**Kick-off: power assist suit for nurses, with its display hoist**

Our home-care service builds its own field equipment, and its nurses hurt their backs lifting patients. We need a wearable power assist suit. Between jobs it hangs from a wheeled patient hoist, worn by a dressed mannequin, for storage and teaching. We will build three sets a year.

**Lifting.** Nurse and suit together lift a 60 kg patient lying across the forearms. The suit takes half, 15 kg on each arm. Our physiotherapists ask for 25 N m at each elbow and 45 N m at each hip and knee, at 20°/s and 15°/s. Elbows and knees must bend 100°, hips 80°.

**Wearing.** It fits nurses 1.65 to 1.75 m tall, weighs 35 kg at most and passes its weight to the floor. No frame or drive may sit in front of the chest, where the patient lies. Both hands are busy, so the suit must follow the wearer's own effort.

**Power.** No mains lead and no air line. It runs 20 minutes on a charge, at 12 V to suit the chargers in our vans. If power fails, the patient must not drop. One button must stop every drive.

**Hoist.** It carries the suit and mannequin only, 45 kg, with the feet clear of the floor. Even fully raised, the set must roll through a ward doorway 1,200 mm wide and 2,100 mm high. Suit and hoist together weigh 60 kg at most.

All use is in dry indoor wards. Parts and labour should stay below €20,000 a set, and three a year will not pay for tooling. Processes and suppliers are open.

## Design

**What the lift asks of each joint**

Each forearm carries 15 kg × 9.81 = 147 N, lying 135 mm from the lower elbow axle. With the forearm level the mean lever is about 153 mm, so the elbow needs 22 N m. That fits the 25 N m asked for. Standing with the arms 20° forward, the load lies about 256 mm ahead of the hips: 294 N × 0.256 m / 2 = 38 N m a hip.

**1. Soft drives that a nurse can move against**

A geared motor at 3,000 rpm would need about 1,200:1 to turn a knee at 15°/s. The wearer could hardly move against that, and six such gearheads would press on the cost. I use fans instead: blood-pressure cuff bladders between hinged plates, blown up by small pumps on the suit. A central compressor would need the air line that the brief forbids.

One row of bladders at 60 kPa, nearly shut, gives 60 kPa × 80 mm × (144² − 30²)/2 = 48 N m. It falls as the bladders round out, to an estimated 28 N m at an elbow bent 90°. So an elbow gets one row of six bladders, and each hip and knee two rows of five. The bladders burst at 180 kPa and relief valves open at 60.

**2. Keeping the fans out of the way**

A knee fan is 160 mm wide over its plates. On the knee's own axis it would stand that far out from the leg. I hang it behind the knee, on a pin 125 mm back. Two rods form parallelograms with the links, so each end plate follows its link exactly. Hip fans sit behind the seat and elbow fans behind the upper arm, each with one rod, laid out so that fan and joint turn almost 1:1 over the stroke. The price is that the wearer cannot sit down.

**3. Joints that fold flat**

On a single axle the two 6 mm links would have to lie in different planes. I use two axles 50 mm apart between 10 mm cheeks, so both links share one plane. Toothed sectors, module 2, make each axle take half the bend; without them the cheeks would float.

The teeth are loaded hardest at a straight elbow under full pressure. The rod pushes with 48 N m / 32 mm = 1.5 kN, and 1.5 kN × 23/25 = 1.4 kN reaches the teeth. On a 5 mm face that is about 400 MPa at the root, so the sectors are 450 HB wear steel. Mild steel would yield.

**4. Shoulders without drives**

Driven shoulders would add two more fans and their pumps. Instead the shoulder swings freely until a lug meets a rest post, set in one of three holes. With the arm rested 20° forward the post takes 147 N × 256 mm / 46 mm = 820 N, and the wearer's shoulder is spared the forward pull. With the arms out, the load also pulls them inward, which the wearer bears until the missing shoulder stops are added.

**5. A load path behind the back**

Load runs from the yokes to a shoulder beam, a 40 × 40 × 4 mm spine, the trunk bearing, the back plate and the legs. Foot plates take it to the floor. Only webbing with its buckles and slides crosses the chest.

The trunk shaft bends under this load: 294 N × 0.414 m = 122 N m on 20 mm diameter is 155 MPa, against about 500 MPa yield for 7075-T6. That leaves out the sharp shoulder at the bearing and repeated lifts: fatigue has to be worked out, and the corner rounded or the shaft made of steel if it falls short. The flat aluminium links, cheeks and levers are 7075-T6 for their strength at low mass. Bent aluminium pieces are 5052-H32, which takes the bends, except the curled fan plates in 6061-T6.

Slots give ±30 mm at thigh and shank and ±20 mm at the upper arm. Spare holes in the spine give ±15 mm.

**6. Air, power and a safe stop**

At its rating a hip swallows 45 N m / 60 kPa = 0.75 l per radian. Three 6 l/min pumps turn it at 23°/s in free flow. An elbow needs two pumps, since one gives only 14°/s.

Sixteen pumps and six valves draw 16 × 0.5 + 6 × 0.125 = 8.75 A, and the boards bring that to 8.9 A, or 107 W. Two 12 V, 3 Ah packs last 6 / 8.9 = 0.67 h at full draw.

The exhaust valves are shut without current, so trapped air holds the suit's half of the patient. A hand bleed on each manifold lowers the load. The stop button drops the relay that feeds all pumps and valves.

**7. Reading the wearer**

Six muscle sensors lie under the straps on biceps and thighs and under the hip belt. Each compares the force on a small button with the force on its whole disc, to judge how hard the muscle is. A potentiometer on one axle of each driven joint gives its angle.

**8. A hoist with nothing to unfold**

The legs are welded at a fixed 14° splay. Spreading legs would need a linkage, and the doorway does not ask for it. The worst boom bending is about 441 N × 0.7 m on a 48.3 × 2.5 mm tube, or 79 MPa, against 235 MPa yield for S235. That load puts at most 2.4 kN on the 8 kN ram.

**Making, at three sets a year**

- Links, cheeks, levers, rods, end plates and sectors: laser-cut plate, then drilled, bored, reamed or tapped as each needs.
- Foot plates, yokes, shoulder beam, cradles and fan plates: laser-cut, then bent, rolled or curled.
- Axles, pins, sleeves and bushes: turned.
- Manifolds and trunk housing: milled.
- Hoist: sawn and bent steel tube, welded and powder coated.
- Straps: webbing, cut flat and laid round by hand.
- Forearm supports, sensor discs, board cover and soles: cut from plastic and rubber sheet.
- Spine: sawn aluminium tube, drilled. Circuit boards: FR4.
- Bought: bladders, pumps, valves, bearings, potentiometers, packs, ram, castors, buckles and mannequin.

**Wires and hoses**

Looms run in the open, which dry wards allow, with free loops behind shoulder and hip and beside the knee. Each driven joint has one board for its pumps, valve and pressure sensor. The main switch has a three-way plug and the packs two-way ones, so a swapped plug closes no circuit. Two swapped joint plugs would make the controller take one joint for another, and the named sleeves alone would not prevent that. So their leads are tied down short. A hip plug has 60 mm of lead and an elbow plug 55 mm, where the knee's socket is at least 76 mm from either tie. A knee plug does reach the hip's socket, but then the hip plug is left hanging. After any plug has been out, every joint is tried without a patient.

**Assembly**

1. Weld and coat the hoist; fit castors, boom, ram and hanger.
2. Join back plate, trunk bearing, spine, beam and back panel.
3. Build the legs from the hips down, then the arms, timing the sectors with the joint straight.
4. Build each fan along with its joint, the hip fans before the hip plates: bond in the bladders, thread it on its pin and knot the cords that limit each gap.
5. Fit looms and hoses, hang the suit, and lay in the mannequin from the front.

For service, two screws free a pump clamp, which draws its pumps off the manifold.

**Check against the brief**

- 15 kg an arm: met by estimate at the first forearm cradle (28 N m against 22). A load at the second cradle, 50 mm further out, needs 30 N m: missed.
- Elbow 25 N m: not shown over the 100° asked for. I estimate 28 at 90° and 24 at 120°, so about 27 at 100°, too close for an estimate. The added bladders must widen that margin.
- Hip 45 N m: missed by 1 N m upright, exceeded when bent.
- Knee 45 N m: missed near straight, where I expect 33; reached from 25° of bend. More, flatter bladders in every fan must close this gap and those at hip and second cradle; their number has to be worked out, and they add weight.
- Speed: missed under load. At 60 kPa a 90 kPa pump gives roughly a third of its free flow. The pumps must give more air at that pressure; their size has to be worked out together with current, packs and weight.
- Travel: met; the stops stand at 120°, 90° and 110°.
- Wearer 1.65 to 1.75 m: met in length; the frame's widths are fixed and have to be tried on. The trunk needs ±14 mm and has ±15.
- Suit 35 kg, set 60 kg: estimated 30 and 53 kg as modelled. More bladders and stronger pumps come on top, so both sums must be redone and the set weighed.
- Weight to the floor: to be tested with bent knees, which rest on air.
- Clear chest: met.
- Following the wearer: to be tested.
- 20 minutes at 12 V: open. The present pumps would run 40 minutes at full draw, but stronger ones draw more; to be worked out with them, then tested.
- Holding without power, and the stop button: to be tested, above all for leaks. The button sits on the back panel, where a wearer with loaded arms can't press it; a place within reach has to be worked out.
- Hoist load: met. Feet hang 5 mm clear, and the hoist can rise further.
- Doorway: met, about 1,015 mm over the swivelling castors and 1,895 mm high when raised. With the arms 25° out and the elbows straight, the hands reach 190 + 40 + 680 × sin 25° = 517 mm from the middle, or 1,035 mm across.
- €20,000: not costed; parts and labour have to be priced before release. Laser-cut plate, bought bladders and small pumps serve it.

One more trade-off: the arms must be held about 25° out before elbow fan and forearm can pass the waist units. A stop at each shoulder must keep them there, since a fan that catches could jolt the patient. The slots in the shoulder beam still let the arms hang straight down. The stops have to be worked out together with the arms' pose on the hoist and their free swing.

The model below still lacks the added bladders, the stronger pumps, the shoulder stops and a stop button within reach. The stops and the pricing hold up any release; bladders, pumps, button and the trunk shaft's fatigue check hold up its release for lifting patients.

design.py (build123d, millimetres) builds the pieces and their assembly, and ends with product, the parts list, where each made piece names the folder of its shop programs. Part 1 of 4:

FILE: design.py
"""Power assist suit for nurses, worn by a display mannequin and hung from a patient hoist.

Six fans of cuff bladders turn the elbows, hips and knees through rods, 1:1 over the whole stroke; each of these joints rolls on
two geared axles. Shoulders, trunk and ankles follow the wearer. Screws without a lock nut are set with medium threadlocker.
In a limb, u runs outward from the link's inner face, y to the rear, z up.
"""
import math
from contextlib import contextmanager

from build123d import *


# ---------------------------------------------------------------- skeleton and pose
HIP_X, HIP_Z, LEG_SPLAY = 204, 920, 3
THIGH, SHANK, ANKLE_HEIGHT = 420, 410, 80
SHOULDER_X, SHOULDER_Z, ARM_OFFSET = 190, 1380, 66
UPPER_ARM, FOREARM = 260, 250
TRUNK_Y, TRUNK_Z = 158, 1040
SIDE_POSE, ELBOW_POSE, SWING_POSE = 9, 68, {"left": 0, "right": 6}
ELBOW_RANGE, HIP_RANGE, KNEE_RANGE = (0, 120), (-10, 90), (0, 110)
SIDE_RANGE, SWING_RANGE, TWIST_RANGE, ANKLE_RANGE = (0, 45), (-20, 90), (-20, 20), (-25, 25)
ARMS_OUT = 16  # side swing from the pose at which elbow fan and forearm pass the waist unit
SIDES = {"left": 1, "right": -1}

# ---------------------------------------------------------------- fits
CLEAR = {3: 3.4, 4: 4.5, 5: 5.5, 6: 6.6, 8: 9, 10: 11}  # ISO 273 medium
PRESS, SLIP, RUN, PLAY = 0.03, 0.02, 0.05, 0.5
SEAT, SHAFT = 0.02, 0.008  # ISO 286: an N7 seat lies this much under a bearing's ring, an m5 shaft this much over its bore

# ---------------------------------------------------------------- double-axle joint
LINK_T, LINK_R, HUB_R = 6, 16, 18
MODULE, TEETH, SECTOR_TEETH, BACKLASH, SECTOR_T = 2, 25, 13, 0.4, 5
AXLE_GAP = MODULE * TEETH
HALF = AXLE_GAP / 2
SECTOR_DOWEL, SECTOR_SCREW = 30, 46
CHEEK_T, CHEEK_R = 10, 19
CHEEK_IN, CHEEK_OUT = -PLAY, LINK_T + SECTOR_T + PLAY
CHEEK_GAP = CHEEK_OUT - CHEEK_IN
STACK = CHEEK_GAP + 2 * CHEEK_T
POST_Y, POST_D, PAD_D, LUG_AT, LUG_R = 30, 10, 14, 34, 7
BEARINGS = {8: (22, 7, 12.5), 10: (26, 8, 15.1), 20: (42, 12, 27)}  # ISO 15: 608, 6000, 6004; outside, width, over the inner ring
CLIPS = {8: (6, 12, 0.7), 10: (8, 16, 1), 12: (10, 20, 1.2)}  # DIN 6799 by shaft: groove, outside, thickness
POT_SHAFT, POT_FLAT, POT_H, POT_SCREWS = 6, 2.4, 11, (12, 19)

# ---------------------------------------------------------------- fans
LEAF_T, VANE_T, LEVER_T, ROD_T = 1.5, 6, 5, 6
FAN_PIN, FAN_ROOT, FAN_TIP, PORT_R, CORD_R, CORD_IN = 10, 24, 144, 100, 138, 6
ROW_W, SHUT = 80, 5  # a row of bladders; degrees that an empty one takes
BLADDER, BLADDER_ROOT = (103, 138), 30  # flat; where it starts on the plates
KINK, CURL, KNUCKLE_PLAY = 20, 265, 0.3
TENON, MORTISE_PLAY, VANE_SCREWS = (55, 105), 0.4, (38, 122)
CRANK, CRANK_LEAD, HIP_LEAD, ANCHOR_LEAD = 75, 22.5, -97, 130
ROD_PIN, ROD_SCREW = 12, 5
KNEE_FAN, HIP_FAN, ELBOW_FAN = (125, 0), (160, 0), (90, 45)
HIP_CRANK, ELBOW_CRANK = (50, -40), (64, 20)  # radius and angle on the lower link
HIP_ROD, ELBOW_ROD, KNEE_ROD = 172, 114, math.hypot(KNEE_FAN[0], HALF)
HIP_FIXED, ELBOW_FIXED, HIP_FAN_U = -65, 50, -19
FANS = {"knee": (5, 2, CHEEK_T + 2 * PLAY), "hip": (5, 2, PLAY), "elbow": (6, 1, PLAY)}  # gaps, rows, room beside the leaves
LEVER_STEP = {"knee": LEVER_T + 1, "hip": LEVER_T + 2, "elbow": LEVER_T + 1}
VANE_L = {kind: room + rows * ROW_W + PLAY + LEVER_STEP[kind] for kind, (gaps, rows, room) in FANS.items()}
FAN_BEARERS = {"knee": (0, CHEEK_T + PLAY), "hip": (LINK_T + PLAY, ROD_T + 2 * PLAY + LINK_T), "elbow": (0, 0)}  # the pin's reach beyond the levers, inward and outward
FAN_SPAN = {kind: length + LEVER_STEP[kind] + 2 * LEVER_T + sum(FAN_BEARERS[kind]) + PLAY for kind, length in VANE_L.items()}
# A bladder's contact shrinks as it rounds out. At 60 kPa an elbow gives 39 N m straight, 28 at 90 degrees and 24 at 120; a hip 44 upright and 105 at 90;
# a knee 33 straight, 45 at 25 degrees and 95 at 110. The speeds are those of the pumps' free flow. One rating stands for each curve
RATINGS = {"elbow": (25, 30, 20), "hip": (45, 60, 15), "knee": (45, 60, 15)}  # rated and peak N m, degrees a second

# ---------------------------------------------------------------- air unit
PUMP_D, PUMP_L, PUMP_PITCH, NOZZLE = 30, 60, 33, 4
MANIFOLD_H, MANIFOLD_T, GALLERY_Y, AIR_Z, PORT_X, MANIFOLD_SCREW_Y = 20, 27, 11, 16, 9, 4
SEAL_D, SEAL_DEPTH = 6.5, 2
CLAMP_Y, CLAMP_T, TRAY_T, TRAY_TOP, TRAY_TIE = 56, 5, 3, 172, 162
JOINT_BOARD, JOINT_BOARD_Y, JOINT_BOARD_HOLES = (66, 38), 118, [(-28, 0), (28, 0)]
BOARD_T, BOARD_LIFT = 1.6, 6
ELBOW_AIR, SHANK_AIR, WAIST_AIR, WAIST_TIE = (80, 85), (78, -265), (103, 1045), (46, 126)
WAIST_TRAY_SCREWS, BRACKET_SCREWS = [(-35, -13), (35, -13)], [(32, 60), (32, 145)]

# ---------------------------------------------------------------- links
SLIDER_FIXED, SLIDER_SET, ADJUST, SLIDER_T = (102, 128), (184, 234), 30, 6  # from the knee's axle
ARM_SET, ARM_ADJUST = (112, 136), 20
THIGH_FREE, SHANK_FREE, ARM_FREE = THIGH - AXLE_GAP, SHANK - HALF, UPPER_ARM - HALF
CALF_AT, THIGH_AT, BICEPS_AT, FOREARM_AT, WRIST_AT = 88, 226, 124, 85, (135, 185)
CUFF_SCREW, STANDOFF = 9, 15
PIVOTS = {"shoulder": (24, 28, 40, 8, 25), "ankle": (14, 17, 28, 6, 20)}  # journal, bush, flanges, screw and its length
BUSH_D, BUSH_FLANGE, BUSH_PRESS, BUSH_RUN = {kind: sizes[1] for kind, sizes in PIVOTS.items()}, 1.5, 0.09, 0.2
PIVOT_HEAD_R, STOP_R, STOP_PIN, TWIST_PIN, STOP_PLAY = 38, 28, 8, 6, 0.3
REST_R, REST_D, REST_L, RESTS = 46, 12, 8, (SWING_RANGE[0], 0, 20)  # the shoulder's rear rest and the swings at which it can be set
YOKE_T, YOKE_H, FOOT_T, SOLE_T, STIRRUP = 8, 52, 6, 3, 140
TOE, HEEL, SOLE_W, INSTEP = -160, 75, 100, -62
BATTERY, BATTERY_AT, BATTERY_CLAMPS = (53, 330, 27), (50, 212), (165, 320)

# ---------------------------------------------------------------- trunk
BACK_Y, BACK_T, BACK_Z, BACK_EDGE_SCREWS = 122, 8, (960, 1028, 1100), (52, 75, 98)
HANGER_SCREWS, HANGER_REACH = (62, 88), 32
HOUSING, HOUSING_SCREWS, TWIST_STOP_R = (64, 66, 60), [(x, z) for x in (-25, 25) for z in (18, 46)], 31
HOUSING_FRONT = BACK_Y + BACK_T - TRUNK_Y
SPINE_W, SPINE_WALL, SPINE_Z, SPINE_BOLTS = 40, 4, (1118, 1426), (1145, 1175)
BEAM_T, BEAM_Z, BEAM_X, BEAM_BOLTS, EYE_Y = 6, (1345, 1446), 205, (1362, 1410), 64
BEAM_Y, PANEL_Y = TRUNK_Y - SPINE_W / 2 - BEAM_T, TRUNK_Y + SPINE_W / 2 + TRAY_T
PANEL_W, PANEL_Z, PANEL_SCREW_Z, PANEL_LIFT, COVER_LIFT = 250, (1209, 1450), 1240, 14, 50
DRIVER, DRIVER_Z, CONTROLLER, CONTROLLER_Z = (160, 136), 1296, (100, 70), 1410
DRIVER_HOLES = [(x, y) for x in (-75, 75) for y in (-63, 63)] + [(-58, 0), (58, 0)]
CONTROLLER_HOLES = [(x, y) for x in (-45, 45) for y in (-30, 30)]
COVER_POSTS = [(x, z) for x, z in ((-88, 1230), (88, 1230), (-58, 1440), (58, 1440))]
SOCKET_Z, LEG_TIE, ARM_TIE, HIP_TIE, KNEE_TIE = (1256, 1296, 1336), (112, 1220), (112, 1372), (104, 77), 49
BUTTON_AT, SWITCH_AT, GROMMET_AT, GROMMET_D = (96, 1420), (-96, 1420), (68, 1382), 16

# ---------------------------------------------------------------- straps and sensors
WEB_T, STRAP_W, HARNESS_W, FOOT_STRAP_W, CRADLE_T, WRIST_T, SUPPORT_T = 1.5, 25, 38, 50, 2, 4, 6
CUFFS = {"calf": (STIRRUP, 66, 68, 46), "thigh": (178, 90, 88, 62), "biceps": (124, 63, 58, 38), "forearm": (116, 52, 56, 34),
         "wrist": (120, 52, 61, 36)}  # wide, front, rear, radius
THIGH_SLANT, BELT_SLANT, JAW, BUCKLE_BACK = 22, 29, 1.2, 2
CHEST_Z, CHEST_X, CHEST_Y, CHEST_SLIDES, HARNESS_X, HARNESS_Y = 1280, 145, -124, (46, 72), 106, 102
BELT_Z, BELT_X, BELT_Y, BACK_SENSOR_X = 1024, 172, -112, 48
SENSOR_D, SENSOR_H, SENSOR_PLATE, BUTTON_D, BUTTON_H, BUTTON_R = 32, 8, 2, 6, 4, 2.5

# ---------------------------------------------------------------- hoist
BASE_Y, BASE_Z, CROSS, CROSS_WALL, LEG_W, LEG_X, LEG_L, LEG_SPREAD = 920, 75, (500, 80, 50), 4, 40, 222, 990, 14
CASTOR_D, CASTOR_TRAIL, CASTOR_IN = 60, 20, 25
BOOM_D, BOOM_WALL, BOOM_RISE, BOOM_BEND, BOOM_R = 48.3, 2.5, 52, 68, 220
BOOM_TAIL, BOOM_RUN, BOOM_NOSE, HEAD_REACH, HEAD_R, TIP_Z = 30, 650, 95, 25, 36, 1700
MAST_W, MAST_LEAN, MAST_L, HANDLE_AT, HOIST_PIN, FORK_T = 50, 6, 960, 925, 12, 5
RAM_LOW, RAM_HIGH, LUG_OUT, LUG_T, RAM_STROKE = 470, 230, 35, 8, (-70, 30)
HANGER_D, HANGER_Z, HANGER_RUN, HANGER_BEND, HANGER_R, HANGER_END, HOOK_WIRE = 25, 1586, 50, 24, 250, 80, 5
LEAN_RANGE, HOOK_R, LOOP_WIRE = (-17, 19), 22, 4
EYE_RING, EYE_WIRE, EYE_H, EYE_SHANK = 35, 10, 23, 17  # DIN 580 M10


# ================================================================ drawing helpers
def polar(r, angle, centre=(0, 0)):
    return (centre[0] + r * math.cos(math.radians(angle)), centre[1] + r * math.sin(math.radians(angle)))


def heading(a, b):
    return math.degrees(math.atan2(b[1] - a[1], b[0] - a[0]))


def hull(*circles, mode=Mode.ADD):
    """Sketch: the outline stretched round circles (x, y, r)."""
    sides = []
    for a in circles:
        for b in circles:
            span = math.dist(a[:2], b[:2])
            if span > abs(a[2] - b[2]):
                normal = (heading(a, b) - math.degrees(math.acos((a[2] - b[2]) / span))) % 360
                reach = lambda c: c[0] * polar(1, normal)[0] + c[1] * polar(1, normal)[1] + c[2]
                if all(reach(c) <= reach(a) + 1e-7 for c in circles):
                    sides.append((normal, a, b))
    sides.sort()
    edges = []
    for (n, a, b), (m, _, _) in zip(sides, sides[1:] + sides[:1]):
        edges.append(Edge.make_line(polar(a[2], n, a), polar(b[2], n, b)))
        edges.append(Edge.make_three_point_arc(*(polar(b[2], n + (m - n) % 360 * f, b) for f in (0, 0.5, 1))))
    add(Face(Wire(edges)), mode=mode)


def panel(x0, y0, x1, y1, r, mode=Mode.ADD):
    """Sketch: a rectangle between two corners, rounded by r."""
    with Locations(((x0 + x1) / 2, (y0 + y1) / 2)):
        if r:
            RectangleRounded(abs(x1 - x0), abs(y1 - y0), r, mode=mode)
        else:
            Rectangle(abs(x1 - x0), abs(y1 - y0), mode=mode)


def holes(d, *places):
    with Locations(*places):
        Circle(d / 2, mode=Mode.SUBTRACT)


def slot(a, b, width):
    hull((*a, width / 2), (*b, width / 2), mode=Mode.SUBTRACT)


def stop_slot(centre, radius, start, end, pin=STOP_PIN):
    """Sketch: the arc slot in which a stop pin runs."""
    w, mid = pin / 2 + STOP_PLAY, (start + end) / 2
    at = lambda r, a: polar(radius + r, a, centre)
    arcs = [(at(w, start), at(w, mid), at(w, end)), (at(w, end), polar(w, end + 90, at(0, end)), at(-w, end)),
            (at(-w, end), at(-w, mid), at(-w, start)), (at(-w, start), polar(w, start - 90, at(0, start)), at(w, start))]
    add(Face(Wire([Edge.make_three_point_arc(*arc) for arc in arcs])), mode=Mode.SUBTRACT)


def tie_bridge(x, y, angle=90):
    """Sketch: two slots for a cable tie; the loom passes at that angle."""
    for way in (-90, 90):
        middle = polar(5, angle + way, (x, y))
        slot(polar(-1.5, angle, middle), polar(1.5, angle, middle), 5)


def bore(d, at, along, depth):
    """Part: a hole from a point on a face."""
    add(Solid.make_cylinder(d / 2, depth, Plane(at, z_dir=along)), mode=Mode.SUBTRACT)


def boss(d, at, along, length):
    add(Solid.make_cylinder(d / 2, length, Plane(at, z_dir=along)))


def block(x0, y0, z0, x1, y1, z1, mode=Mode.ADD):
    add(Solid.make_box(x1 - x0, y1 - y0, z1 - z0, Plane((x0, y0, z0))), mode=mode)


def hexagon(flats, z0, z1, mode=Mode.ADD):
    face = Face(Wire.make_polygon([(*polar(flats / math.sqrt(3), 60 * k), z0) for k in range(6)]))
    add(Solid.extrude(face, (0, 0, z1 - z0)), mode=mode)


def chamfered(profile):
    """The corners (r, z) of a turned profile; (r, z, c) is a corner with a chamfer."""
    points = []
    for k, p in enumerate(profile):
        neighbours = (profile[k - 1], profile[(k + 1) % len(profile)])
        points += [polar(p[2], heading(p, q), p) for q in neighbours] if len(p) > 2 else [p]
    return points


def turned(profile):
    with BuildPart() as piece:
        with BuildSketch(Plane.XZ):
            Polygon(*chamfered(profile), align=None)
        revolve(axis=Axis.Z)
    return piece.part


def ring_profile(inside, outside, length, edge=0.3):
    return [(inside / 2, 0), (outside / 2, 0), (outside / 2, length, edge), (inside / 2, length)]


def corners(path, t):
    """The bends of a strip whose middle runs through (x, y, inner radius): centre, middle radius, heading before, angle."""
    found = []
    for a, p, b in zip(path, path[1:], path[2:]):
        before, r = heading(a, p), p[2] + t / 2
        angle = (heading(p, b) - before + 180) % 360 - 180
        start = polar(-r * math.tan(math.radians(abs(angle) / 2)), before, p)
        found.append((polar(r, before + math.copysign(90, angle), start), r, before, angle))
    return found


def strip(path, t, bends=None):
    """Sketch: the section of a bent strip."""
    bends = bends or corners(path, t)
    edges, ends = [], []
    for side in (t / 2, -t / 2):
        first = here = polar(side, bends[0][2] + 90, path[0])
        for centre, r, before, angle in bends:
            arc = [polar(math.copysign(r, angle) - side, before - 90 + angle * f, centre) for f in (0, 0.5, 1)]
            edges += [Edge.make_line(here, arc[0]), Edge.make_three_point_arc(*arc)]
            here = arc[2]
        last = polar(side, before + angle + 90, path[-1])
        edges += [Edge.make_line(here, last)] if math.dist(here, last) > 1e-6 else []
        ends.append((first, last))
    face = Face(Wire(edges + [Edge.make_line(a, b) for a, b in zip(*ends)]))
    add(face if face.normal_at().Z > 0 else -face)


def wire_path(path, d):
    """The centre line of a bent rod or tube, in the XY plane."""
    edges, here = [], path[0]
    for centre, r, before, angle in corners(path, d):
        arc = [polar(math.copysign(r, angle), before - 90 + angle * f, centre) for f in (0, 0.5, 1)]
        edges += [Edge.make_line(here, arc[0]), Edge.make_three_point_arc(*arc)]
        here = arc[2]
    return Wire(edges + [Edge.make_line(here, path[-1])])


def bent_rod(path, d, wall=0):
    with BuildPart() as piece:
        with BuildSketch(Plane(path[0], z_dir=polar(1, heading(*path[:2])))):
            Circle(d / 2)
            if wall:
                Circle(d / 2 - wall, mode=Mode.SUBTRACT)
        sweep(path=wire_path(path, d))
    return piece.part


def figure(rows, n=2.2):
    """A smooth solid along Z through rows (z, x0, x1, y0, y1); n is 2 for an ellipse and more for a fuller section."""
    spans = [math.hypot(b[0] - a[0], max(abs(v - u) for u, v in zip(a[1:], b[1:]))) for a, b in zip(rows, rows[1:])]
    rates = [[(v - u) / h for u, v in zip(a, b)] for a, b, h in zip(rows, rows[1:], spans)]
    slopes = [rates[0], *([2 * p * q / (p + q) if p * q > 0 else 0 for p, q in zip(a, b)] for a, b in zip(rates, rates[1:])), rates[-1]]
    k = (8 * 0.5 ** (1 / n) - 4) / 3
    quarters = [[(sx * c, sy * d) for c, d in ((1, 0), (1, k), (k, 1), (0, 1))[::sx * sy]] for sx, sy in ((1, 1), (-1, 1), (-1, -1), (1, -1))]

    def poles(quarter, z, x0, x1, y0, y1):
        return [((x0 + x1 + (x1 - x0) * c) / 2, (y0 + y1 + (y1 - y0) * d) / 2, z) for c, d in quarter]

    faces = [Face(Wire([Edge.make_bezier(*poles(quarter, *row)) for quarter in quarters])) for row in (rows[0], rows[-1])]
    for a, b, p, q, h in zip(rows, rows[1:], slopes, slopes[1:], spans):
        net = [a, [v + h * s / 3 for v, s in zip(a, p)], [v - h * s / 3 for v, s in zip(b, q)], b]
        faces += [Face.make_bezier_surface([poles(quarter, *row) for row in net]) for quarter in quarters]
    return Solid(Shell(faces))


# ================================================================ double-axle joints
def sector(axle, tail):
    """Involute teeth toward -y, a quarter pitch off the middle, so that two like sectors mesh."""
    root, tip, base = HALF - 1.25 * MODULE, HALF + MODULE, HALF * math.cos(math.radians(20))
    involute = lambda r: math.degrees(math.sqrt((r / base) ** 2 - 1) - math.acos(base / r))
    half = lambda r: math.degrees((math.pi * MODULE - BACKLASH) / 4 / HALF) + involute(HALF) - involute(max(r, base))
    pitch, edges, ends = 360 / TEETH, [], []
    for k in range(SECTOR_TEETH):
        middle = -90 + (k - SECTOR_TEETH // 2 + 0.25) * pitch
        a, b = ([polar(r, middle + way * half(r)) for r in (root, base, HALF, tip)] for way in (-1, 1))
        edges += [Edge.make_line(*a[:2]), Edge.make_three_point_arc(*a[1:]), Edge.make_line(a[3], b[3]),
                  Edge.make_three_point_arc(*b[:0:-1]), Edge.make_line(b[1], b[0])]
        ends += [a[0], b[0]]
    edges += [Edge.make_line(a, b) for a, b in zip(ends[1::2], ends[2::2] + ends[:1])]
    with BuildPart() as piece:
        with BuildSketch():
            add(Face(Wire(edges)))
            hull((0, 0, root - 0.5), (0, tail, 10))
            holes(axle + SLIP, (0, 0))
            holes(5, (0, SECTOR_DOWEL))
            holes(CLEAR[5], (0, SECTOR_SCREW))
            if tail == CRANK:
                holes(ROD_SCREW, (0, CRANK))
        extrude(amount=SECTOR_T)
    return piece.part


def make_elbow_sector():
    return sector(8, SECTOR_SCREW)


def make_hip_sector():
    return sector(10, SECTOR_SCREW)


def make_knee_sector():
    return sector(10, CRANK)


CHEEK_AXLES, CHEEK_POSTS = [(0, HALF), (0, -HALF)], [(POST_Y, 0), (-POST_Y, 0)]


def cheek(axle, fan=None):
    """Two bearing seats with a lip; at the knee a nose carries the fan's pin."""
    outside, width, _ = BEARINGS[axle]
    with BuildPart() as piece:
        with BuildSketch():
            hull(*((*p, CHEEK_R) for p in CHEEK_AXLES), *((*p, 8) for p in CHEEK_POSTS), *([(*fan, 13)] if fan else []))
            holes(outside - 3, *CHEEK_AXLES)
            holes(CLEAR[5], *CHEEK_POSTS)
            with GridLocations(2 * POT_SCREWS[0], 2 * (HALF - POT_SCREWS[1]), 2, 2):
                Circle(3 / 2, mode=Mode.SUBTRACT)
            if fan:
                holes(FAN_PIN, fan)
                hull((KNEE_TIE + 17, 0, 15), (98, 0, 8), mode=Mode.SUBTRACT)
                holes(10, (KNEE_TIE - 7, 0))
        extrude(amount=CHEEK_T)
        with Locations(*((*p, CHEEK_T) for p in CHEEK_AXLES)):
            CounterSinkHole((outside - SEAT) / 2, outside / 2 + 0.3, width, 90)
    return piece.part


def make_elbow_cheek():
    return cheek(8)


def make_hip_cheek():
    return cheek(10)


def make_knee_cheek():
    return cheek(10, KNEE_FAN)


def pin_profile(size, d, grip, stub=0):
    """A headed pin with a DIN 6799 groove behind its grip; the stub turns a potentiometer."""
    groove, _, clip = CLIPS[size]
    head, far, end = size / 2 + 2, grip + clip + 0.1, grip + 4
    tip = [(POT_SHAFT / 2, end), (POT_SHAFT / 2, grip + stub, 0.4), (0, grip + stub)] if stub else [(0, end)]
    return [(0, -2), (head, -2), (head, 0), (d / 2, 0), (d / 2, grip), (groove / 2, grip), (groove / 2, far), (d / 2, far), (d / 2, end, 0.5), *tip]


AXLE = {size: pin_profile(size, size + SHAFT, STACK) for size in (8, 10)}
SENSING_AXLE = {size: pin_profile(size, size + SHAFT, STACK, POT_H) for size in (8, 10)}
AXLE_RING = {size: ring_profile(size + 0.2, size + 4, CHEEK_T - BEARINGS[size][1] + PLAY) for size in (8, 10)}
STOP_POST = ring_profile(CLEAR[5], POST_D, CHEEK_GAP)
FLAT_FROM = STACK + 5


def sensing_axle(size):
    with BuildPart() as piece:
        add(turned(SENSING_AXLE[size]))
        block(POT_FLAT, -size, FLAT_FROM, size, size, STACK + POT_H, Mode.SUBTRACT)
    return piece.part


def make_elbow_axle():
    return turned(AXLE[8])


def make_leg_axle():
    return turned(AXLE[10])


def make_elbow_sensing_axle():
    return sensing_axle(8)


def make_leg_sensing_axle():
    return sensing_axle(10)


def make_elbow_axle_spacer():
    return turned(AXLE_RING[8])


def make_leg_axle_spacer():
    return turned(AXLE_RING[10])


def make_stop_post():
    return turned(STOP_POST)


# ================================================================ links
def axle_seat(axle, way):
    """Sketch: the pressed axle at the origin, with the sector's dowel and screw along the link."""
    holes(axle - PRESS, (0, 0))
    holes(5 - PRESS, (0, way * SECTOR_DOWEL))
    holes(5, (0, way * SECTOR_SCREW))


def stop_lugs(rearward, forward):
    """Sketch: lugs whose flanks meet the padded posts when the link has tipped so far in its cheeks."""
    post, dip = math.hypot(POST_Y, HALF), math.degrees(math.atan2(HALF, POST_Y))
    lead = math.degrees(math.acos((HUB_R - LUG_R) / LUG_AT) - math.acos((HUB_R + PAD_D / 2 + 0.2) / post))
    for angle in (lead + rearward - dip, 180 + dip - lead - forward):
        hull((0, 0, HUB_R), (*polar(LUG_AT, angle), LUG_R))


def cuff_holes(*heights):
    holes(4, *((x, y) for y in heights for x in (-CUFF_SCREW, CUFF_SCREW)))


HIP_ANCHOR = polar(CRANK, HIP_FIXED - ANCHOR_LEAD, HIP_FAN)


def make_hip_plate():
    """Axle, fan pin and the fixed vane's anchor lie in this one plate, so the rod's force stays within it."""
    screws = [(BACK_Y + BACK_T / 2, z - HALF) for z in BACK_EDGE_SCREWS]
    fan_at, anchor = ((y, z - HALF) for y, z in (HIP_FAN, HIP_ANCHOR))
    with BuildPart() as piece:
        with BuildSketch():
            hull((0, 0, HUB_R), (0, 55, LINK_R), (*screws[0], 10), (*screws[-1], 10))
            hull((*anchor, 12), (*fan_at, 14), (*screws[-1], 10), (50, 30, 10))
            stop_lugs(-HIP_RANGE[0] / 2, HIP_RANGE[1] / 2)
            axle_seat(10, 1)
            holes(CLEAR[5], *screws)
            holes(FAN_PIN, fan_at)
            holes(6, anchor)
            hull((32, 20, 8), (32, 56, 8), (80, 24, 8), (80, 63, 8), mode=Mode.SUBTRACT)
            tie_bridge(HIP_TIE[0], HIP_TIE[1] - HALF)
        extrude(amount=LINK_T)
    return piece.part


def make_thigh_link():
    screws = [(0, d - THIGH_FREE) for d in SLIDER_SET]
    with BuildPart() as piece:
        with BuildSketch():
            Circle(HUB_R)
            panel(-LINK_R, 0, LINK_R, screws[0][1] - 12, 4)
            hull((0, -8, LINK_R - 1), (*polar(*HIP_CRANK), 11))
            axle_seat(10, -1)
            holes(ROD_SCREW, polar(*HIP_CRANK))
            holes(6, *screws)
            cuff_holes(THIGH_AT - THIGH_FREE)
        extrude(amount=LINK_T)
    return piece.part


def make_knee_link():
    """The same link stands above and, turned over, below each knee."""
    with BuildPart() as piece:
        with BuildSketch():
            panel(-LINK_R, 0, LINK_R, SLIDER_FIXED[1] + 12, 4)
            stop_lugs(KNEE_RANGE[1] / 2, 0)
            axle_seat(10, 1)
            holes(ROD_SCREW, (0, CRANK))
            holes(6, *((0, d) for d in SLIDER_FIXED))
            cuff_holes(CALF_AT)
        extrude(amount=LINK_T)
    return piece.part


def make_length_slider():
    with BuildPart() as piece:
        with BuildSketch():
            hull((0, SLIDER_FIXED[0], 10), (0, SLIDER_FIXED[1], LINK_R), (0, SLIDER_SET[1] + ADJUST - 4, LINK_R))
            holes(CLEAR[6], *((0, d) for d in SLIDER_FIXED))
            slot((0, SLIDER_SET[0] - ADJUST), (0, SLIDER_SET[1] + ADJUST), CLEAR[6])
        extrude(amount=SLIDER_T)
    return piece.part


def make_ankle_link():
    screws = [(0, SHANK_FREE - d) for d in SLIDER_SET]
    with BuildPart() as piece:
        with BuildSketch():
            panel(-LINK_R, 0, LINK_R, screws[0][1] + 12, 4)
            hull((0, 0, HUB_R), *((*polar(STOP_R, a - 90), 10) for a in (*ANKLE_RANGE, 0)))
            holes(BUSH_D["ankle"], (0, 0))
            stop_slot((0, 0), STOP_R, ANKLE_RANGE[0] - 90, ANKLE_RANGE[1] - 90)
            holes(6, *screws)
        extrude(amount=LINK_T)
    return piece.part


def make_shank_stay():
    """Inner side of the ankle's clevis; rows of holes follow the shank's length."""
    top = SHANK_FREE - CALF_AT
    with BuildPart() as piece:
        with BuildSketch():
            hull((0, 0, LINK_R), (0, 45, 6))
            panel(-7, 0, 7, top, 0)
            panel(-LINK_R, top - ADJUST - 8, LINK_R, top + ADJUST + 8, 7)
            holes(BUSH_D["ankle"], (0, 0))
            cuff_holes(*(top + k * ADJUST / 2 for k in range(-2, 3)))
        extrude(amount=LINK_T)
    return piece.part


FOOT_Z, FOOT_X = SOLE_T + FOOT_T / 2 - ANKLE_HEIGHT, STIRRUP / 2 - BUSH_FLANGE - FOOT_T / 2
FOOT_PATH = [(-FOOT_X, 20), (-FOOT_X, FOOT_Z, 10), (FOOT_X, FOOT_Z, 10), (FOOT_X, 20)]


def sole_outline():
    hull((0, TOE + SOLE_W / 2, SOLE_W / 2), (0, HEEL - 42, 42))


def make_foot_plate():
    """Drawn with y up and z toward the toe."""
    with BuildPart() as piece:
        with BuildSketch():
            strip(FOOT_PATH, FOOT_T)
        extrude(amount=20, both=True)
        fillet(piece.edges().filter_by(Axis.X).group_by(Axis.Y)[-1], 15)
        with BuildSketch(Plane((0, FOOT_Z, 0), x_dir=(1, 0, 0), z_dir=(0, 1, 0))):
            sole_outline()
        extrude(amount=FOOT_T / 2, both=True)
        bore(PIVOTS["ankle"][3], (-STIRRUP / 2, 0, 0), (1, 0, 0), STIRRUP)
        bore(STOP_PIN - PRESS, (-STIRRUP / 2, -STOP_R, 0), (1, 0, 0), STIRRUP)
    return piece.part


def sole(front, rear):
    with BuildPart() as piece:
        with BuildSketch():
            sole_outline()
            panel(-SOLE_W, front, SOLE_W, rear, 0, Mode.INTERSECT)
        extrude(amount=SOLE_T)
    return piece.part


def make_toe_sole():
    return sole(TOE - 1, INSTEP - FOOT_STRAP_W / 2 - 1)


def make_heel_sole():
    return sole(INSTEP + FOOT_STRAP_W / 2 + 1, HEEL + 1)


def make_shoulder_link():
    """The lug at its rear comes up against the rest, which takes the lift off the wearer's shoulder."""
    flank = -REST_D / 2 - 0.1
    low, high = ARM_SET[0] - ARM_ADJUST - ARM_FREE, ARM_SET[1] + ARM_ADJUST - ARM_FREE
    with BuildPart() as piece:
        with BuildSketch():
            hull((0, 0, PIVOT_HEAD_R), (0, -60, LINK_R - 1))
            panel(-LINK_R, 0, LINK_R, low - 12, 6)
            hull((10, flank - 14, 14), (REST_R + 2, flank - 5, 5))
            holes(BUSH_D["shoulder"], (0, 0))
            stop_slot((0, 0), STOP_R, *SWING_RANGE)
            slot((0, low), (0, high), CLEAR[6])
        extrude(amount=LINK_T)
    return piece.part


def make_upper_arm_link():
    (x, low), (_, high) = BRACKET_SCREWS
    with BuildPart() as piece:
        with BuildSketch():
            panel(-LINK_R, 0, LINK_R, high, 0)
            panel(-LINK_R, low - 10, x + 10, high + 10, 8)
            stop_lugs(0, ELBOW_RANGE[1] / 2)
            axle_seat(8, 1)
            holes(6, *((0, d) for d in ARM_SET))
            holes(5, *BRACKET_SCREWS)
            holes(28, (13, 84))
            cuff_holes(BICEPS_AT)
        extrude(amount=LINK_T)
    return piece.part


def make_forearm_link():
    """Its crank reaches round the rear stop post."""
    bend = polar(ELBOW_CRANK[0], 9)
    with BuildPart() as piece:
        with BuildSketch():
            hull((0, 0, HUB_R), (0, HALF + LINK_R - FOREARM, LINK_R))
            hull((0, 0, 13), (0, -20, 13), (*bend, 11))
            hull((*bend, 11), (*polar(*ELBOW_CRANK), 11))
            axle_seat(8, -1)
            holes(ROD_SCREW, polar(*ELBOW_CRANK))
            cuff_holes(-FOREARM_AT, *(-d for d in WRIST_AT))
        extrude(amount=LINK_T)
    return piece.part


def make_forearm_support():
    """The paddle under wrist and hand."""
    with BuildPart() as piece:
        with BuildSketch():
            panel(-22, WRIST_AT[0] - 20, 22, 230, 8)
            hull((0, 222, 20), (-38, 300, 8), (38, 300, 8))
            holes(CLEAR[3], *((x, d) for d in WRIST_AT for x in (-12, 12)))
        extrude(amount=SUPPORT_T)
    return piece.part


YOKE_U = ARM_OFFSET + LINK_T - BUSH_FLANGE - YOKE_T / 2
YOKE_Y = BEAM_Y - BUSH_FLANGE - YOKE_T / 2
YOKE_PATH = [(-STOP_R - 14, YOKE_Y), (YOKE_U, YOKE_Y, 12), (YOKE_U, -24)]


def make_shoulder_yoke():
    with BuildPart() as piece:
        with BuildSketch():
            strip(YOKE_PATH, YOKE_T)
        extrude(amount=YOKE_H / 2, both=True)
        fillet(piece.edges().filter_by(Axis.Y).group_by(Axis.X)[0] + piece.edges().filter_by(Axis.X).group_by(Axis.Y)[0], 20)
        for d, off in ((PIVOTS["shoulder"][3], 0), (STOP_PIN - PRESS, STOP_R)):
            bore(d, (-off, YOKE_Y - YOKE_T / 2, 0), (0, 1, 0), YOKE_T)
            bore(d, (YOKE_U - YOKE_T / 2, off, 0), (1, 0, 0), YOKE_T)
        for swing in RESTS:
            bore(6, (YOKE_U - YOKE_T / 2, *polar(REST_R, -swing)), (1, 0, 0), YOKE_T)
    return piece.part


PIVOT_L = LINK_T + 2 * BUSH_FLANGE + 0.2
TRAY_SPACER = ring_profile(CLEAR[6], 12, STANDOFF)
REST_POST = ring_profile(CLEAR[6], REST_D, REST_L)


def sleeve_profile(kind):
    """Its flange is as thick as leaves the screw one diameter of thread."""
    journal, _, flange, screw, length = PIVOTS[kind]
    inside, r, head = screw / 2 + 0.1, (journal - BUSH_RUN) / 2, length - screw - PIVOT_L
    return [(inside, -head), (flange / 2, -head, 1), (flange / 2, 0), (r, 0), (r, PIVOT_L, 0.5), (inside, PIVOT_L)]


def bush_profile(kind):
    journal, bush, flange, _, _ = PIVOTS[kind]
    r, length = (bush + BUSH_PRESS) / 2, LINK_T / 2 - 0.1
    return [(journal / 2, -BUSH_FLANGE), (flange / 2, -BUSH_FLANGE), (flange / 2, 0), (r, 0), (r, length, 0.3), (journal / 2, length)]


def make_shoulder_sleeve():
    return turned(sleeve_profile("shoulder"))


def make_shoulder_bush():
    return turned(bush_profile("shoulder"))


def make_ankle_sleeve():
    return turned(sleeve_profile("ankle"))


def make_ankle_bush():
    return turned(bush_profile("ankle"))


def make_rest_post():
    return turned(REST_POST)


def make_tray_spacer():
    return turned(TRAY_SPACER)


# ================================================================ fans
CURL_R = (FAN_PIN + KNUCKLE_PLAY + LEAF_T) / 2
LEAF_PATH = [(FAN_TIP, 0), polar(CURL_R, 90 - KINK + CURL)]
LEAF_BENDS = corners([LEAF_PATH[0], (CURL_R / math.sin(math.radians(KINK)), 0, 3 * LEAF_T), polar(CURL_R, 90 - KINK)], LEAF_T) + [((0, 0), CURL_R, 180 - KINK, CURL)]


def row_middles(rows):
    return [(k + 0.5) * ROW_W for k in range(rows)]


def cord_places(rows):
    return [CORD_IN, rows * ROW_W - CORD_IN]


def leaf(kind, place):
    """A thin plate with two curled knuckles; those of a fan's leaves interlace on one pin."""
    gaps, rows, _ = FANS[kind]
    width, knuckle = rows * ROW_W, rows * ROW_W / (gaps - 1) / 2
    first, second = place * knuckle, place * knuckle + width / 2
    with BuildPart() as piece:
        with BuildSketch():
            strip(LEAF_PATH, LEAF_T, LEAF_BENDS)
        extrude(amount=width)
        for low, high in ((-1, first), (first + knuckle, second), (second + knuckle, width + 1)):
            block(-FAN_PIN, -FAN_PIN, low - 0.2, FAN_ROOT, FAN_PIN, high + 0.2 * (high > 0), Mode.SUBTRACT)
        fillet(piece.edges().filter_by(Axis.Y).group_by(Axis.X)[-1], 5)
        for r, z in [(PORT_R, z) for z in row_middles(rows)] + [(CORD_R, z) for z in cord_places(rows)]:
            bore(3, (r, -LEAF_T, z), (0, 1, 0), 2 * LEAF_T)
    return piece.part


def make_wide_fan_plate_a():
    return leaf("knee", 0)


def make_wide_fan_plate_b():
    return leaf("knee", 1)


def make_narrow_fan_plate_a():
    return leaf("elbow", 0)


def make_narrow_fan_plate_b():
    return leaf("elbow", 1)


def make_narrow_fan_plate_c():
    return leaf("elbow", 2)


def vane(kind, shift):
    """End plate of a fan. Tenons carry its torque into the levers; the M5 ports take an inlet or a plug."""
    rows, length = FANS[kind][1], VANE_L[kind]
    with BuildPart() as piece:
        with BuildSketch():
            panel(FAN_ROOT, 0, FAN_TIP + 2, length, 3)
            panel(TENON[0], 0.5 - LEVER_T, TENON[1], length + LEVER_T - 0.5, 1)
            holes(5, *((PORT_R, shift + y) for y in row_middles(rows)))
            holes(3.2, *((CORD_R, shift + y) for y in cord_places(rows)))
        extrude(amount=VANE_T)
        for x in VANE_SCREWS:
            bore(3, (x, 0, VANE_T / 2), (0, 1, 0), 9)
            bore(3, (x, length, VANE_T / 2), (0, -1, 0), 9)
    return piece.part


def make_elbow_vane():
    return vane("elbow", PLAY)


def make_hip_vane():
    return vane("hip", PLAY)


def make_lower_knee_vane():
    return vane("knee", PLAY)


def make_upper_knee_vane():
    return vane("knee", PLAY + LEVER_STEP["knee"])


VANE_OFF = (VANE_T - LEAF_T) / 2


def on_vane(r, off, centre=(0, 0), angle=0, back=1):
    """A point at radius r along a vane and off behind its middle."""
    return polar(back * (VANE_OFF + off), angle + 90, polar(r, angle, centre))


def vane_pad(*where):
    return [(*on_vane(0, 2, *where), 14), (*on_vane(VANE_SCREWS[0], 0, *where), 9), (*on_vane(VANE_SCREWS[1], 0, *where), 9)]


def vane_seat(centre=(0, 0), angle=0, back=1):
    """Sketch: the fan pin's hole, and the mortise and screw holes for a vane."""
    holes(FAN_PIN, centre)
    holes(CLEAR[3], *(on_vane(r, 0, centre, angle, back) for r in VANE_SCREWS))
    with Locations(on_vane(sum(TENON) / 2, 0, centre, angle, back)):
        Rectangle(TENON[1] - TENON[0] + MORTISE_PLAY, VANE_T + MORTISE_PLAY, rotation=angle, mode=Mode.SUBTRACT)


def lever(lead=None, eye=ROD_SCREW):
    with BuildPart() as piece:
        with BuildSketch():
            hull(*vane_pad())
            if lead:
                hull((0, 0, 9), (*polar(CRANK, lead), 11), (*on_vane(TENON[lead > 0], 0), 8))
                holes(eye, polar(CRANK, lead))
            vane_seat()
        extrude(amount=LEVER_T)
    return piece.part


def make_vane_arm():
    return lever()


def make_vane_crank():
    return lever(CRANK_LEAD)


def make_hip_crank():
    return lever(HIP_LEAD)


def make_hip_anchor():
    return lever(ANCHOR_LEAD, CLEAR[6])


def rod(length):
    with BuildPart() as piece:
        with BuildSketch():
            panel(0, -7, length, 7, 0)
            with Locations((0, 0), (length, 0)):
                Circle(ROD_PIN / 2 + 5)
            holes(ROD_PIN, (0, 0), (length, 0))
        extrude(amount=ROD_T)
    return piece.part


def make_elbow_rod():
    return rod(ELBOW_ROD)


def make_hip_rod():
    return rod(HIP_ROD)


def make_knee_rod():
    return rod(KNEE_ROD)


JOURNAL = ROD_T + 2 * PLAY
CRANK_SLEEVE = [(ROD_SCREW / 2 + 0.05, -2), (ROD_PIN / 2 + 2, -2), (ROD_PIN / 2 + 2, 0), ((ROD_PIN - RUN) / 2, 0), ((ROD_PIN - RUN) / 2, JOURNAL, 0.3), (ROD_SCREW / 2 + 0.05, JOURNAL)]
ANCHOR_POST = ring_profile(6.2, 18, -HIP_FAN_U - LEVER_T)


def make_crank_sleeve():
    return turned(CRANK_SLEEVE)


def make_anchor_post():
    return turned(ANCHOR_POST)


def fan_pin_profile(kind):
    groove, _, clip = CLIPS[FAN_PIN]
    r, span, w = (FAN_PIN - RUN) / 2, FAN_SPAN[kind], clip + 0.1
    return [(0, -4), (r, -4, 0.8), (r, -w), (groove / 2, -w), (groove / 2, 0), (r, 0),
            (r, span), (groove / 2, span), (groove / 2, span + w), (r, span + w), (r, span + 4, 0.8), (0, span + 4)]


def make_elbow_fan_pin():
    return turned(fan_pin_profile("elbow"))


def make_hip_fan_pin():
    return turned(fan_pin_profile("hip"))


def make_knee_fan_pin():
    return turned(fan_pin_profile("knee"))


def fan_bracket_path(hand):
    foot = BACK_Y + BACK_T + LINK_T / 2
    return [(HIP_FAN[0] + 20, 0), (foot, 0, 7), (foot, hand * (HANGER_REACH + 10))]


def fan_bracket(hand):
    """Steadies the inner end of a hip fan's pin from the back plate. Drawn with x to the rear and z up."""
    low, high = HANGER_SCREWS[0] - 12, HANGER_SCREWS[1] + 12
    with BuildPart() as piece:
        with BuildSketch():
            strip(fan_bracket_path(hand), LINK_T)
        extrude(amount=FAN_TIP, both=True)
        with BuildSketch(Plane.XZ):
            panel(BACK_Y - 10, low, HIP_FAN[0] + 14, high, 8)
            hull((*HIP_FAN, 14), (HIP_FAN[0], low + 20, 14))
            holes(FAN_PIN, HIP_FAN)
        extrude(amount=FAN_TIP, both=True, mode=Mode.INTERSECT)
        for z in HANGER_SCREWS:
            bore(6, (BACK_Y, hand * HANGER_REACH, z), (1, 0, 0), 20)
    return piece.part


def make_left_fan_bracket():
    return fan_bracket(-1)


def make_right_fan_bracket():
    return mirror(fan_bracket(-1), Plane.XZ)


def bladder(angle):
    """A cuff bladder filled to that angle. Its faces are bonded round the plates' ports, through which each feeds the next."""
    half = math.radians(angle / 2)
    sine, tangent = math.sin(half), math.tan(half)
    contact = (BLADDER[1] + BLADDER_ROOT * (1 - (math.pi / 2 - half) * tangent)) / (1 + (math.pi / 2 + half) * tangent)
    near, far = (r / math.cos(half) for r in (BLADDER_ROOT, contact))
    with BuildPart() as piece:
        for wall, mode in ((0, Mode.ADD), (0.5, Mode.SUBTRACT)):
            with BuildPart(mode=mode):
                with BuildSketch():
                    hull(*((r, 0, r * sine - LEAF_T / 2 - wall) for r in (near, far)))
                extrude(amount=ROW_W, both=True)
                with BuildSketch(Plane.YZ):
                    SlotOverall(ROW_W - 2 - 2 * wall, 2 * (far * sine - wall), rotation=90)
                extrude(amount=2 * FAN_TIP, mode=Mode.INTERSECT)
                with BuildSketch(Plane.XZ):
                    panel(-ROW_W, wall - ROW_W / 2, far * (1 + sine) - wall, ROW_W / 2 - wall, 38 - wall)
                extrude(amount=ROW_W, both=True, mode=Mode.INTERSECT)
        for way in (1, -1):
            bore(4, polar(PORT_R, way * angle / 2), polar(1, way * (angle / 2 - 90)), 3)
    return piece.part


# ================================================================ air units and batteries
def pump_places(pumps):
    return [(k - (pumps - 1) / 2) * PUMP_PITCH for k in range(pumps)]


def manifold_half(pumps):
    return pump_places(pumps)[-1] + 12


def manifold_screws(pumps):
    return [(way * (manifold_half(pumps) - 8), MANIFOLD_SCREW_Y) for way in (-1, 1)]


def clamp_screws(pumps):
    return [(way * (pumps * PUMP_PITCH / 2 + 3.5), CLAMP_Y) for way in (-1, 1)]


def air_holes(pumps, at=(0, 0), ties=((0, TRAY_TIE),)):
    """Sketch: the tapped holes and tie bridges of an air unit."""
    holes(3, *((at[0] + x, at[1] + y) for x, y in manifold_screws(pumps) + clamp_screws(pumps) + [(x, JOINT_BOARD_Y + y) for x, y in JOINT_BOARD_HOLES]))
    for x, y in ties:
        tie_bridge(at[0] + x, at[1] + y)


def outlets(pumps):
    return [-22, 22] if pumps == 3 else [0]


def manifold_ports(pumps):
    """M5 ports (mouth, way in, depth to the gallery): relief and bleed at the ends, valve and sensor on top, outlets below."""
    half = manifold_half(pumps)
    return ([((way * half, GALLERY_Y, AIR_Z), (-way, 0, 0), half + 2 * way) for way in (-1, 1)]
            + [((way * PORT_X, GALLERY_Y, MANIFOLD_T), (0, 0, -1), MANIFOLD_T - AIR_Z) for way in (-1, 1)]
            + [((x, 0, AIR_Z), (0, 1, 0), GALLERY_Y) for x in outlets(pumps)])


def manifold(pumps):
    half = manifold_half(pumps)
    with BuildPart() as piece:
        with BuildSketch():
            panel(-half, 0, half, MANIFOLD_H, 0)
        extrude(amount=MANIFOLD_T)
        for mouth, way, depth in manifold_ports(pumps):
            bore(4.2, mouth, way, depth + 0.5)
            bore(5, mouth, way, 6)
        for x in pump_places(pumps):
            bore(NOZZLE + 0.1, (x, MANIFOLD_H, AIR_Z), (0, -1, 0), MANIFOLD_H - GALLERY_Y)
            bore(SEAL_D, (x, MANIFOLD_H, AIR_Z), (0, -1, 0), SEAL_DEPTH)
        for x, y in manifold_screws(pumps):
            bore(CLEAR[3], (x, y, 0), (0, 0, 1), MANIFOLD_T)
    return piece.part


def make_arm_manifold():
    return manifold(2)


def make_leg_manifold():
    return manifold(3)


def pump_clamp(pumps):
    """Squeezes the pumps' foam tape by a third; with its two screws out, it draws the pumps from the manifold."""
    screws = [(x, 0) for x, _ in clamp_screws(pumps)]
    with BuildPart() as piece:
        with BuildSketch():
            RectangleRounded(2 * screws[1][0] + 10, 14, 4)
            holes(CLEAR[3], *screws)
        extrude(amount=CLAMP_T)
    return piece.part


def make_arm_pump_clamp():
    return pump_clamp(2)


def make_leg_pump_clamp():
    return pump_clamp(3)


def make_elbow_bracket():
    """Carries the elbow's fan inside and its air unit outside."""
    (y, z), where = ELBOW_AIR, (ELBOW_FAN, ELBOW_FIXED, 1)
    screws = [(a, b + HALF) for a, b in BRACKET_SCREWS]
    with BuildPart() as piece:
        with BuildSketch():
            hull((*ELBOW_FAN, 14), *((*p, 9) for p in screws), (y + 36, z, 8), (y + 36, z + CLAMP_Y, 8), *((y + x, z + JOINT_BOARD_Y, 8) for x, _ in JOINT_BOARD_HOLES))
            panel(y - 14, z + CLAMP_Y, y + 14, z + TRAY_TOP, 8)
            hull(*vane_pad(*where), (y + 30, z + 45, 8))
            vane_seat(*where)
            holes(CLEAR[5], *screws)
            air_holes(2, ELBOW_AIR)
            panel(y - 20, z + 76, y + 20, z + 112, 8, Mode.SUBTRACT)
        extrude(amount=LEVER_T)
    return piece.part


def make_waist_tray():
    with BuildPart() as piece:
        with BuildSketch():
            panel(-58, -6, 58, JOINT_BOARD_Y + 22, 8)
            panel(-44, WAIST_TRAY_SCREWS[0][1] - 8, 44, 10, 6)
            holes(CLEAR[5], *WAIST_TRAY_SCREWS)
            air_holes(3, ties=[(s * WAIST_TIE[0], WAIST_TIE[1]) for s in (1, -1)])
        extrude(amount=TRAY_T)
    return piece.part


def make_shank_tray():
    (x, y), screws = SHANK_AIR, [(0, -d) for d in SLIDER_FIXED]
    with BuildPart() as piece:
        with BuildSketch():
            hull(*((x + a, y + b, 8) for a in (-50, 50) for b in (2, JOINT_BOARD_Y)), (x, y + TRAY_TOP - 20, 20))
            hull(*((*p, 11) for p in screws), (SHANK_AIR[0] - 15, SHANK_AIR[1] + 125, 28))
            holes(CLEAR[6], *screws)
            air_holes(3, SHANK_AIR)
        extrude(amount=TRAY_T)
    return piece.part


CLAMP_FOOT, PINCH = BATTERY[0] / 2 + 9, 0.2
BATTERY_CLAMP_PATH = [(-CLAMP_FOOT - 5, LEAF_T / 2), *((way * (BATTERY[0] + LEAF_T) / 2, z + LEAF_T / 2, LEAF_T) for way, z in ((-1, 0), (-1, BATTERY[2] - PINCH), (1, BATTERY[2] - PINCH), (1, 0))), (CLAMP_FOOT + 5, LEAF_T / 2)]
BATTERY_TIES = [(BATTERY_AT[0] + 42, d) for d in (200, 290)]


def make_battery_plate():
    x, (low, high) = BATTERY_AT[0], BATTERY_CLAMPS
    with BuildPart() as piece:
        with BuildSketch():
            panel(x - CLAMP_FOOT - 6, low - 12, x + CLAMP_FOOT + 6, high + 12, 6)
            panel(x, BATTERY_TIES[0][1] - 12, BATTERY_TIES[0][0] + 12, BATTERY_TIES[1][1] + 12, 6)
            hull(*((0, d, 11) for d in SLIDER_FIXED), (x, SLIDER_FIXED[0] + 12, 20), (x, low + 10, 30))
            holes(CLEAR[6], *((0, d) for d in SLIDER_FIXED))
            holes(3, *((x + way * CLAMP_FOOT, d) for d in BATTERY_CLAMPS for way in (-1, 1)))
            slot((x, low + 32), (x, high - 32), 34)
            for place in BATTERY_TIES:
                tie_bridge(*place)
        extrude(amount=TRAY_T)
    return piece.part


def make_battery_clamp():
    with BuildPart() as piece:
        with BuildSketch():
            strip(BATTERY_CLAMP_PATH, LEAF_T)
        extrude(amount=8, both=True)
        for way in (-1, 1):
            bore(CLEAR[3], (way * CLAMP_FOOT, 0, 0), (0, 1, 0), LEAF_T)
    return piece.part


def bare_board(size, screws):
    with BuildPart() as piece:
        with BuildSketch():
            Rectangle(*size)
            holes(3.2, *screws)
        extrude(amount=BOARD_T)
    return piece.part


def make_joint_board():
    return bare_board(JOINT_BOARD, JOINT_BOARD_HOLES)


def make_driver_board():
    return bare_board(DRIVER, DRIVER_HOLES)


def make_controller_board():
    return bare_board(CONTROLLER, CONTROLLER_HOLES)


# ================================================================ waist, spine and shoulders
def on_back(u, z):
    """A point of the left hip's frame, in the world's x and z."""
    return polar(z, 90 + LEG_SPLAY, polar(u, LEG_SPLAY, (HIP_X, HIP_Z)))


FAN_BRACKET_U = HIP_FAN_U - VANE_L["hip"] - LEVER_T - PLAY - LINK_T / 2
BACK_EDGE_HOLES = [((s * on_back(0, z)[0], on_back(0, z)[1] - TRUNK_Z, BACK_T / 2), (-s * polar(1, LEG_SPLAY)[0], -polar(1, LEG_SPLAY)[1], 0))
                   for z in BACK_EDGE_SCREWS for s in (1, -1)]


def make_back_plate():
    low, high, top = BACK_Z
    both = lambda places: [(s * x, z - TRUNK_Z) for s in (1, -1) for x, z in places[::s]]
    with BuildPart() as piece:
        with BuildSketch():
            Polygon(*both([on_back(0, low - HIP_Z), on_back(0, high - HIP_Z), (150, high + 16), (64, high + 16), (38, top)]), align=None)
            holes(CLEAR[6], *both([on_back(FAN_BRACKET_U + HANGER_REACH, z) for z in HANGER_SCREWS]))
            holes(5, *both([(WAIST_AIR[0] + x, WAIST_AIR[1] + z) for x, z in WAIST_TRAY_SCREWS]))
            holes(4, *both([(CUFF_SCREW, BELT_Z)]))
            holes(CLEAR[5], *HOUSING_SCREWS)
            for s in (1, -1):
                slot((s * 88, 992 - TRUNK_Z), (s * 150, 992 - TRUNK_Z), 32)
        extrude(amount=BACK_T)
        for at, along in BACK_EDGE_HOLES:
            bore(5, at, along, 13)
    return piece.part

def make_trunk_housing():
    (wide, deep, high), (outside, width, _) = HOUSING, BEARINGS[20]
    with BuildPart() as piece:
        with BuildSketch():
            panel(-wide / 2, HOUSING_FRONT, wide / 2, HOUSING_FRONT + deep, 0)
            holes(outside - 5, (0, 0))
        extrude(amount=high)
        with Locations(Pos(0, 0, high), Rot(180, 0, 0)):
            CounterSinkHole((outside - SEAT) / 2, outside / 2 + 0.3, width, 90)
        bore(TWIST_PIN - PRESS, (0, TWIST_STOP_R, 0), (0, 0, 1), 12)
        for x, z in HOUSING_SCREWS:
            bore(5, (x, HOUSING_FRONT, z), (0, 1, 0), 14)
    return piece.part


STUB_D, STUB_L, SHAFT_SCREWS = SPINE_W - 2 * SPINE_WALL - 0.3, 92, [polar(6, angle) for angle in (0, 120, 240)]
TRUNK_SHAFT = [(0, -STUB_L), (STUB_D / 2, -STUB_L, 1), (STUB_D / 2, -2), (13, -2), (13, 0), (10 + SHAFT / 2, 0), (10 + SHAFT / 2, HOUSING[2] + PLAY, 0.5), (0, HOUSING[2] + PLAY)]
CORE_L = SPINE_Z[1] - BEAM_BOLTS[0] + 12
SPINE_CORE = [(0, -5), (SPINE_W / 2 - 0.5, -5, 1), (SPINE_W / 2 - 0.5, 0), (STUB_D / 2, 0), (STUB_D / 2, CORE_L, 1), (0, CORE_L)]


def make_trunk_shaft():
    """Drawn journal up: z runs down from the housing's top."""
    with BuildPart() as piece:
        add(turned(TRUNK_SHAFT))
        for z in SPINE_BOLTS:
            bore(CLEAR[6], (-STUB_D, 0, TRUNK_Z + HOUSING[2] - z), (1, 0, 0), 2 * STUB_D)
        for place in SHAFT_SCREWS:
            bore(4, (*place, HOUSING[2] + PLAY), (0, 0, -1), 10)
    return piece.part


def make_twist_stop():
    with BuildPart() as piece:
        with BuildSketch():
            hull((0, 0, 13), *((*polar(TWIST_STOP_R, a + 90), 9) for a in (*TWIST_RANGE, 0)))
            stop_slot((0, 0), TWIST_STOP_R, TWIST_RANGE[0] + 90, TWIST_RANGE[1] + 90, TWIST_PIN)
            holes(CLEAR[4], *SHAFT_SCREWS)
        extrude(amount=LEVER_T)
    return piece.part


SPINE_SIDE_HOLES = [SPINE_BOLTS[0] + 15 * k for k in range(-1, 4)]


def box_tube(wide, high, wall, length):
    with BuildPart() as piece:
        with BuildSketch():
            RectangleRounded(wide, high, wall)
            Rectangle(wide - 2 * wall, high - 2 * wall, mode=Mode.SUBTRACT)
        extrude(amount=length)
    return piece.part
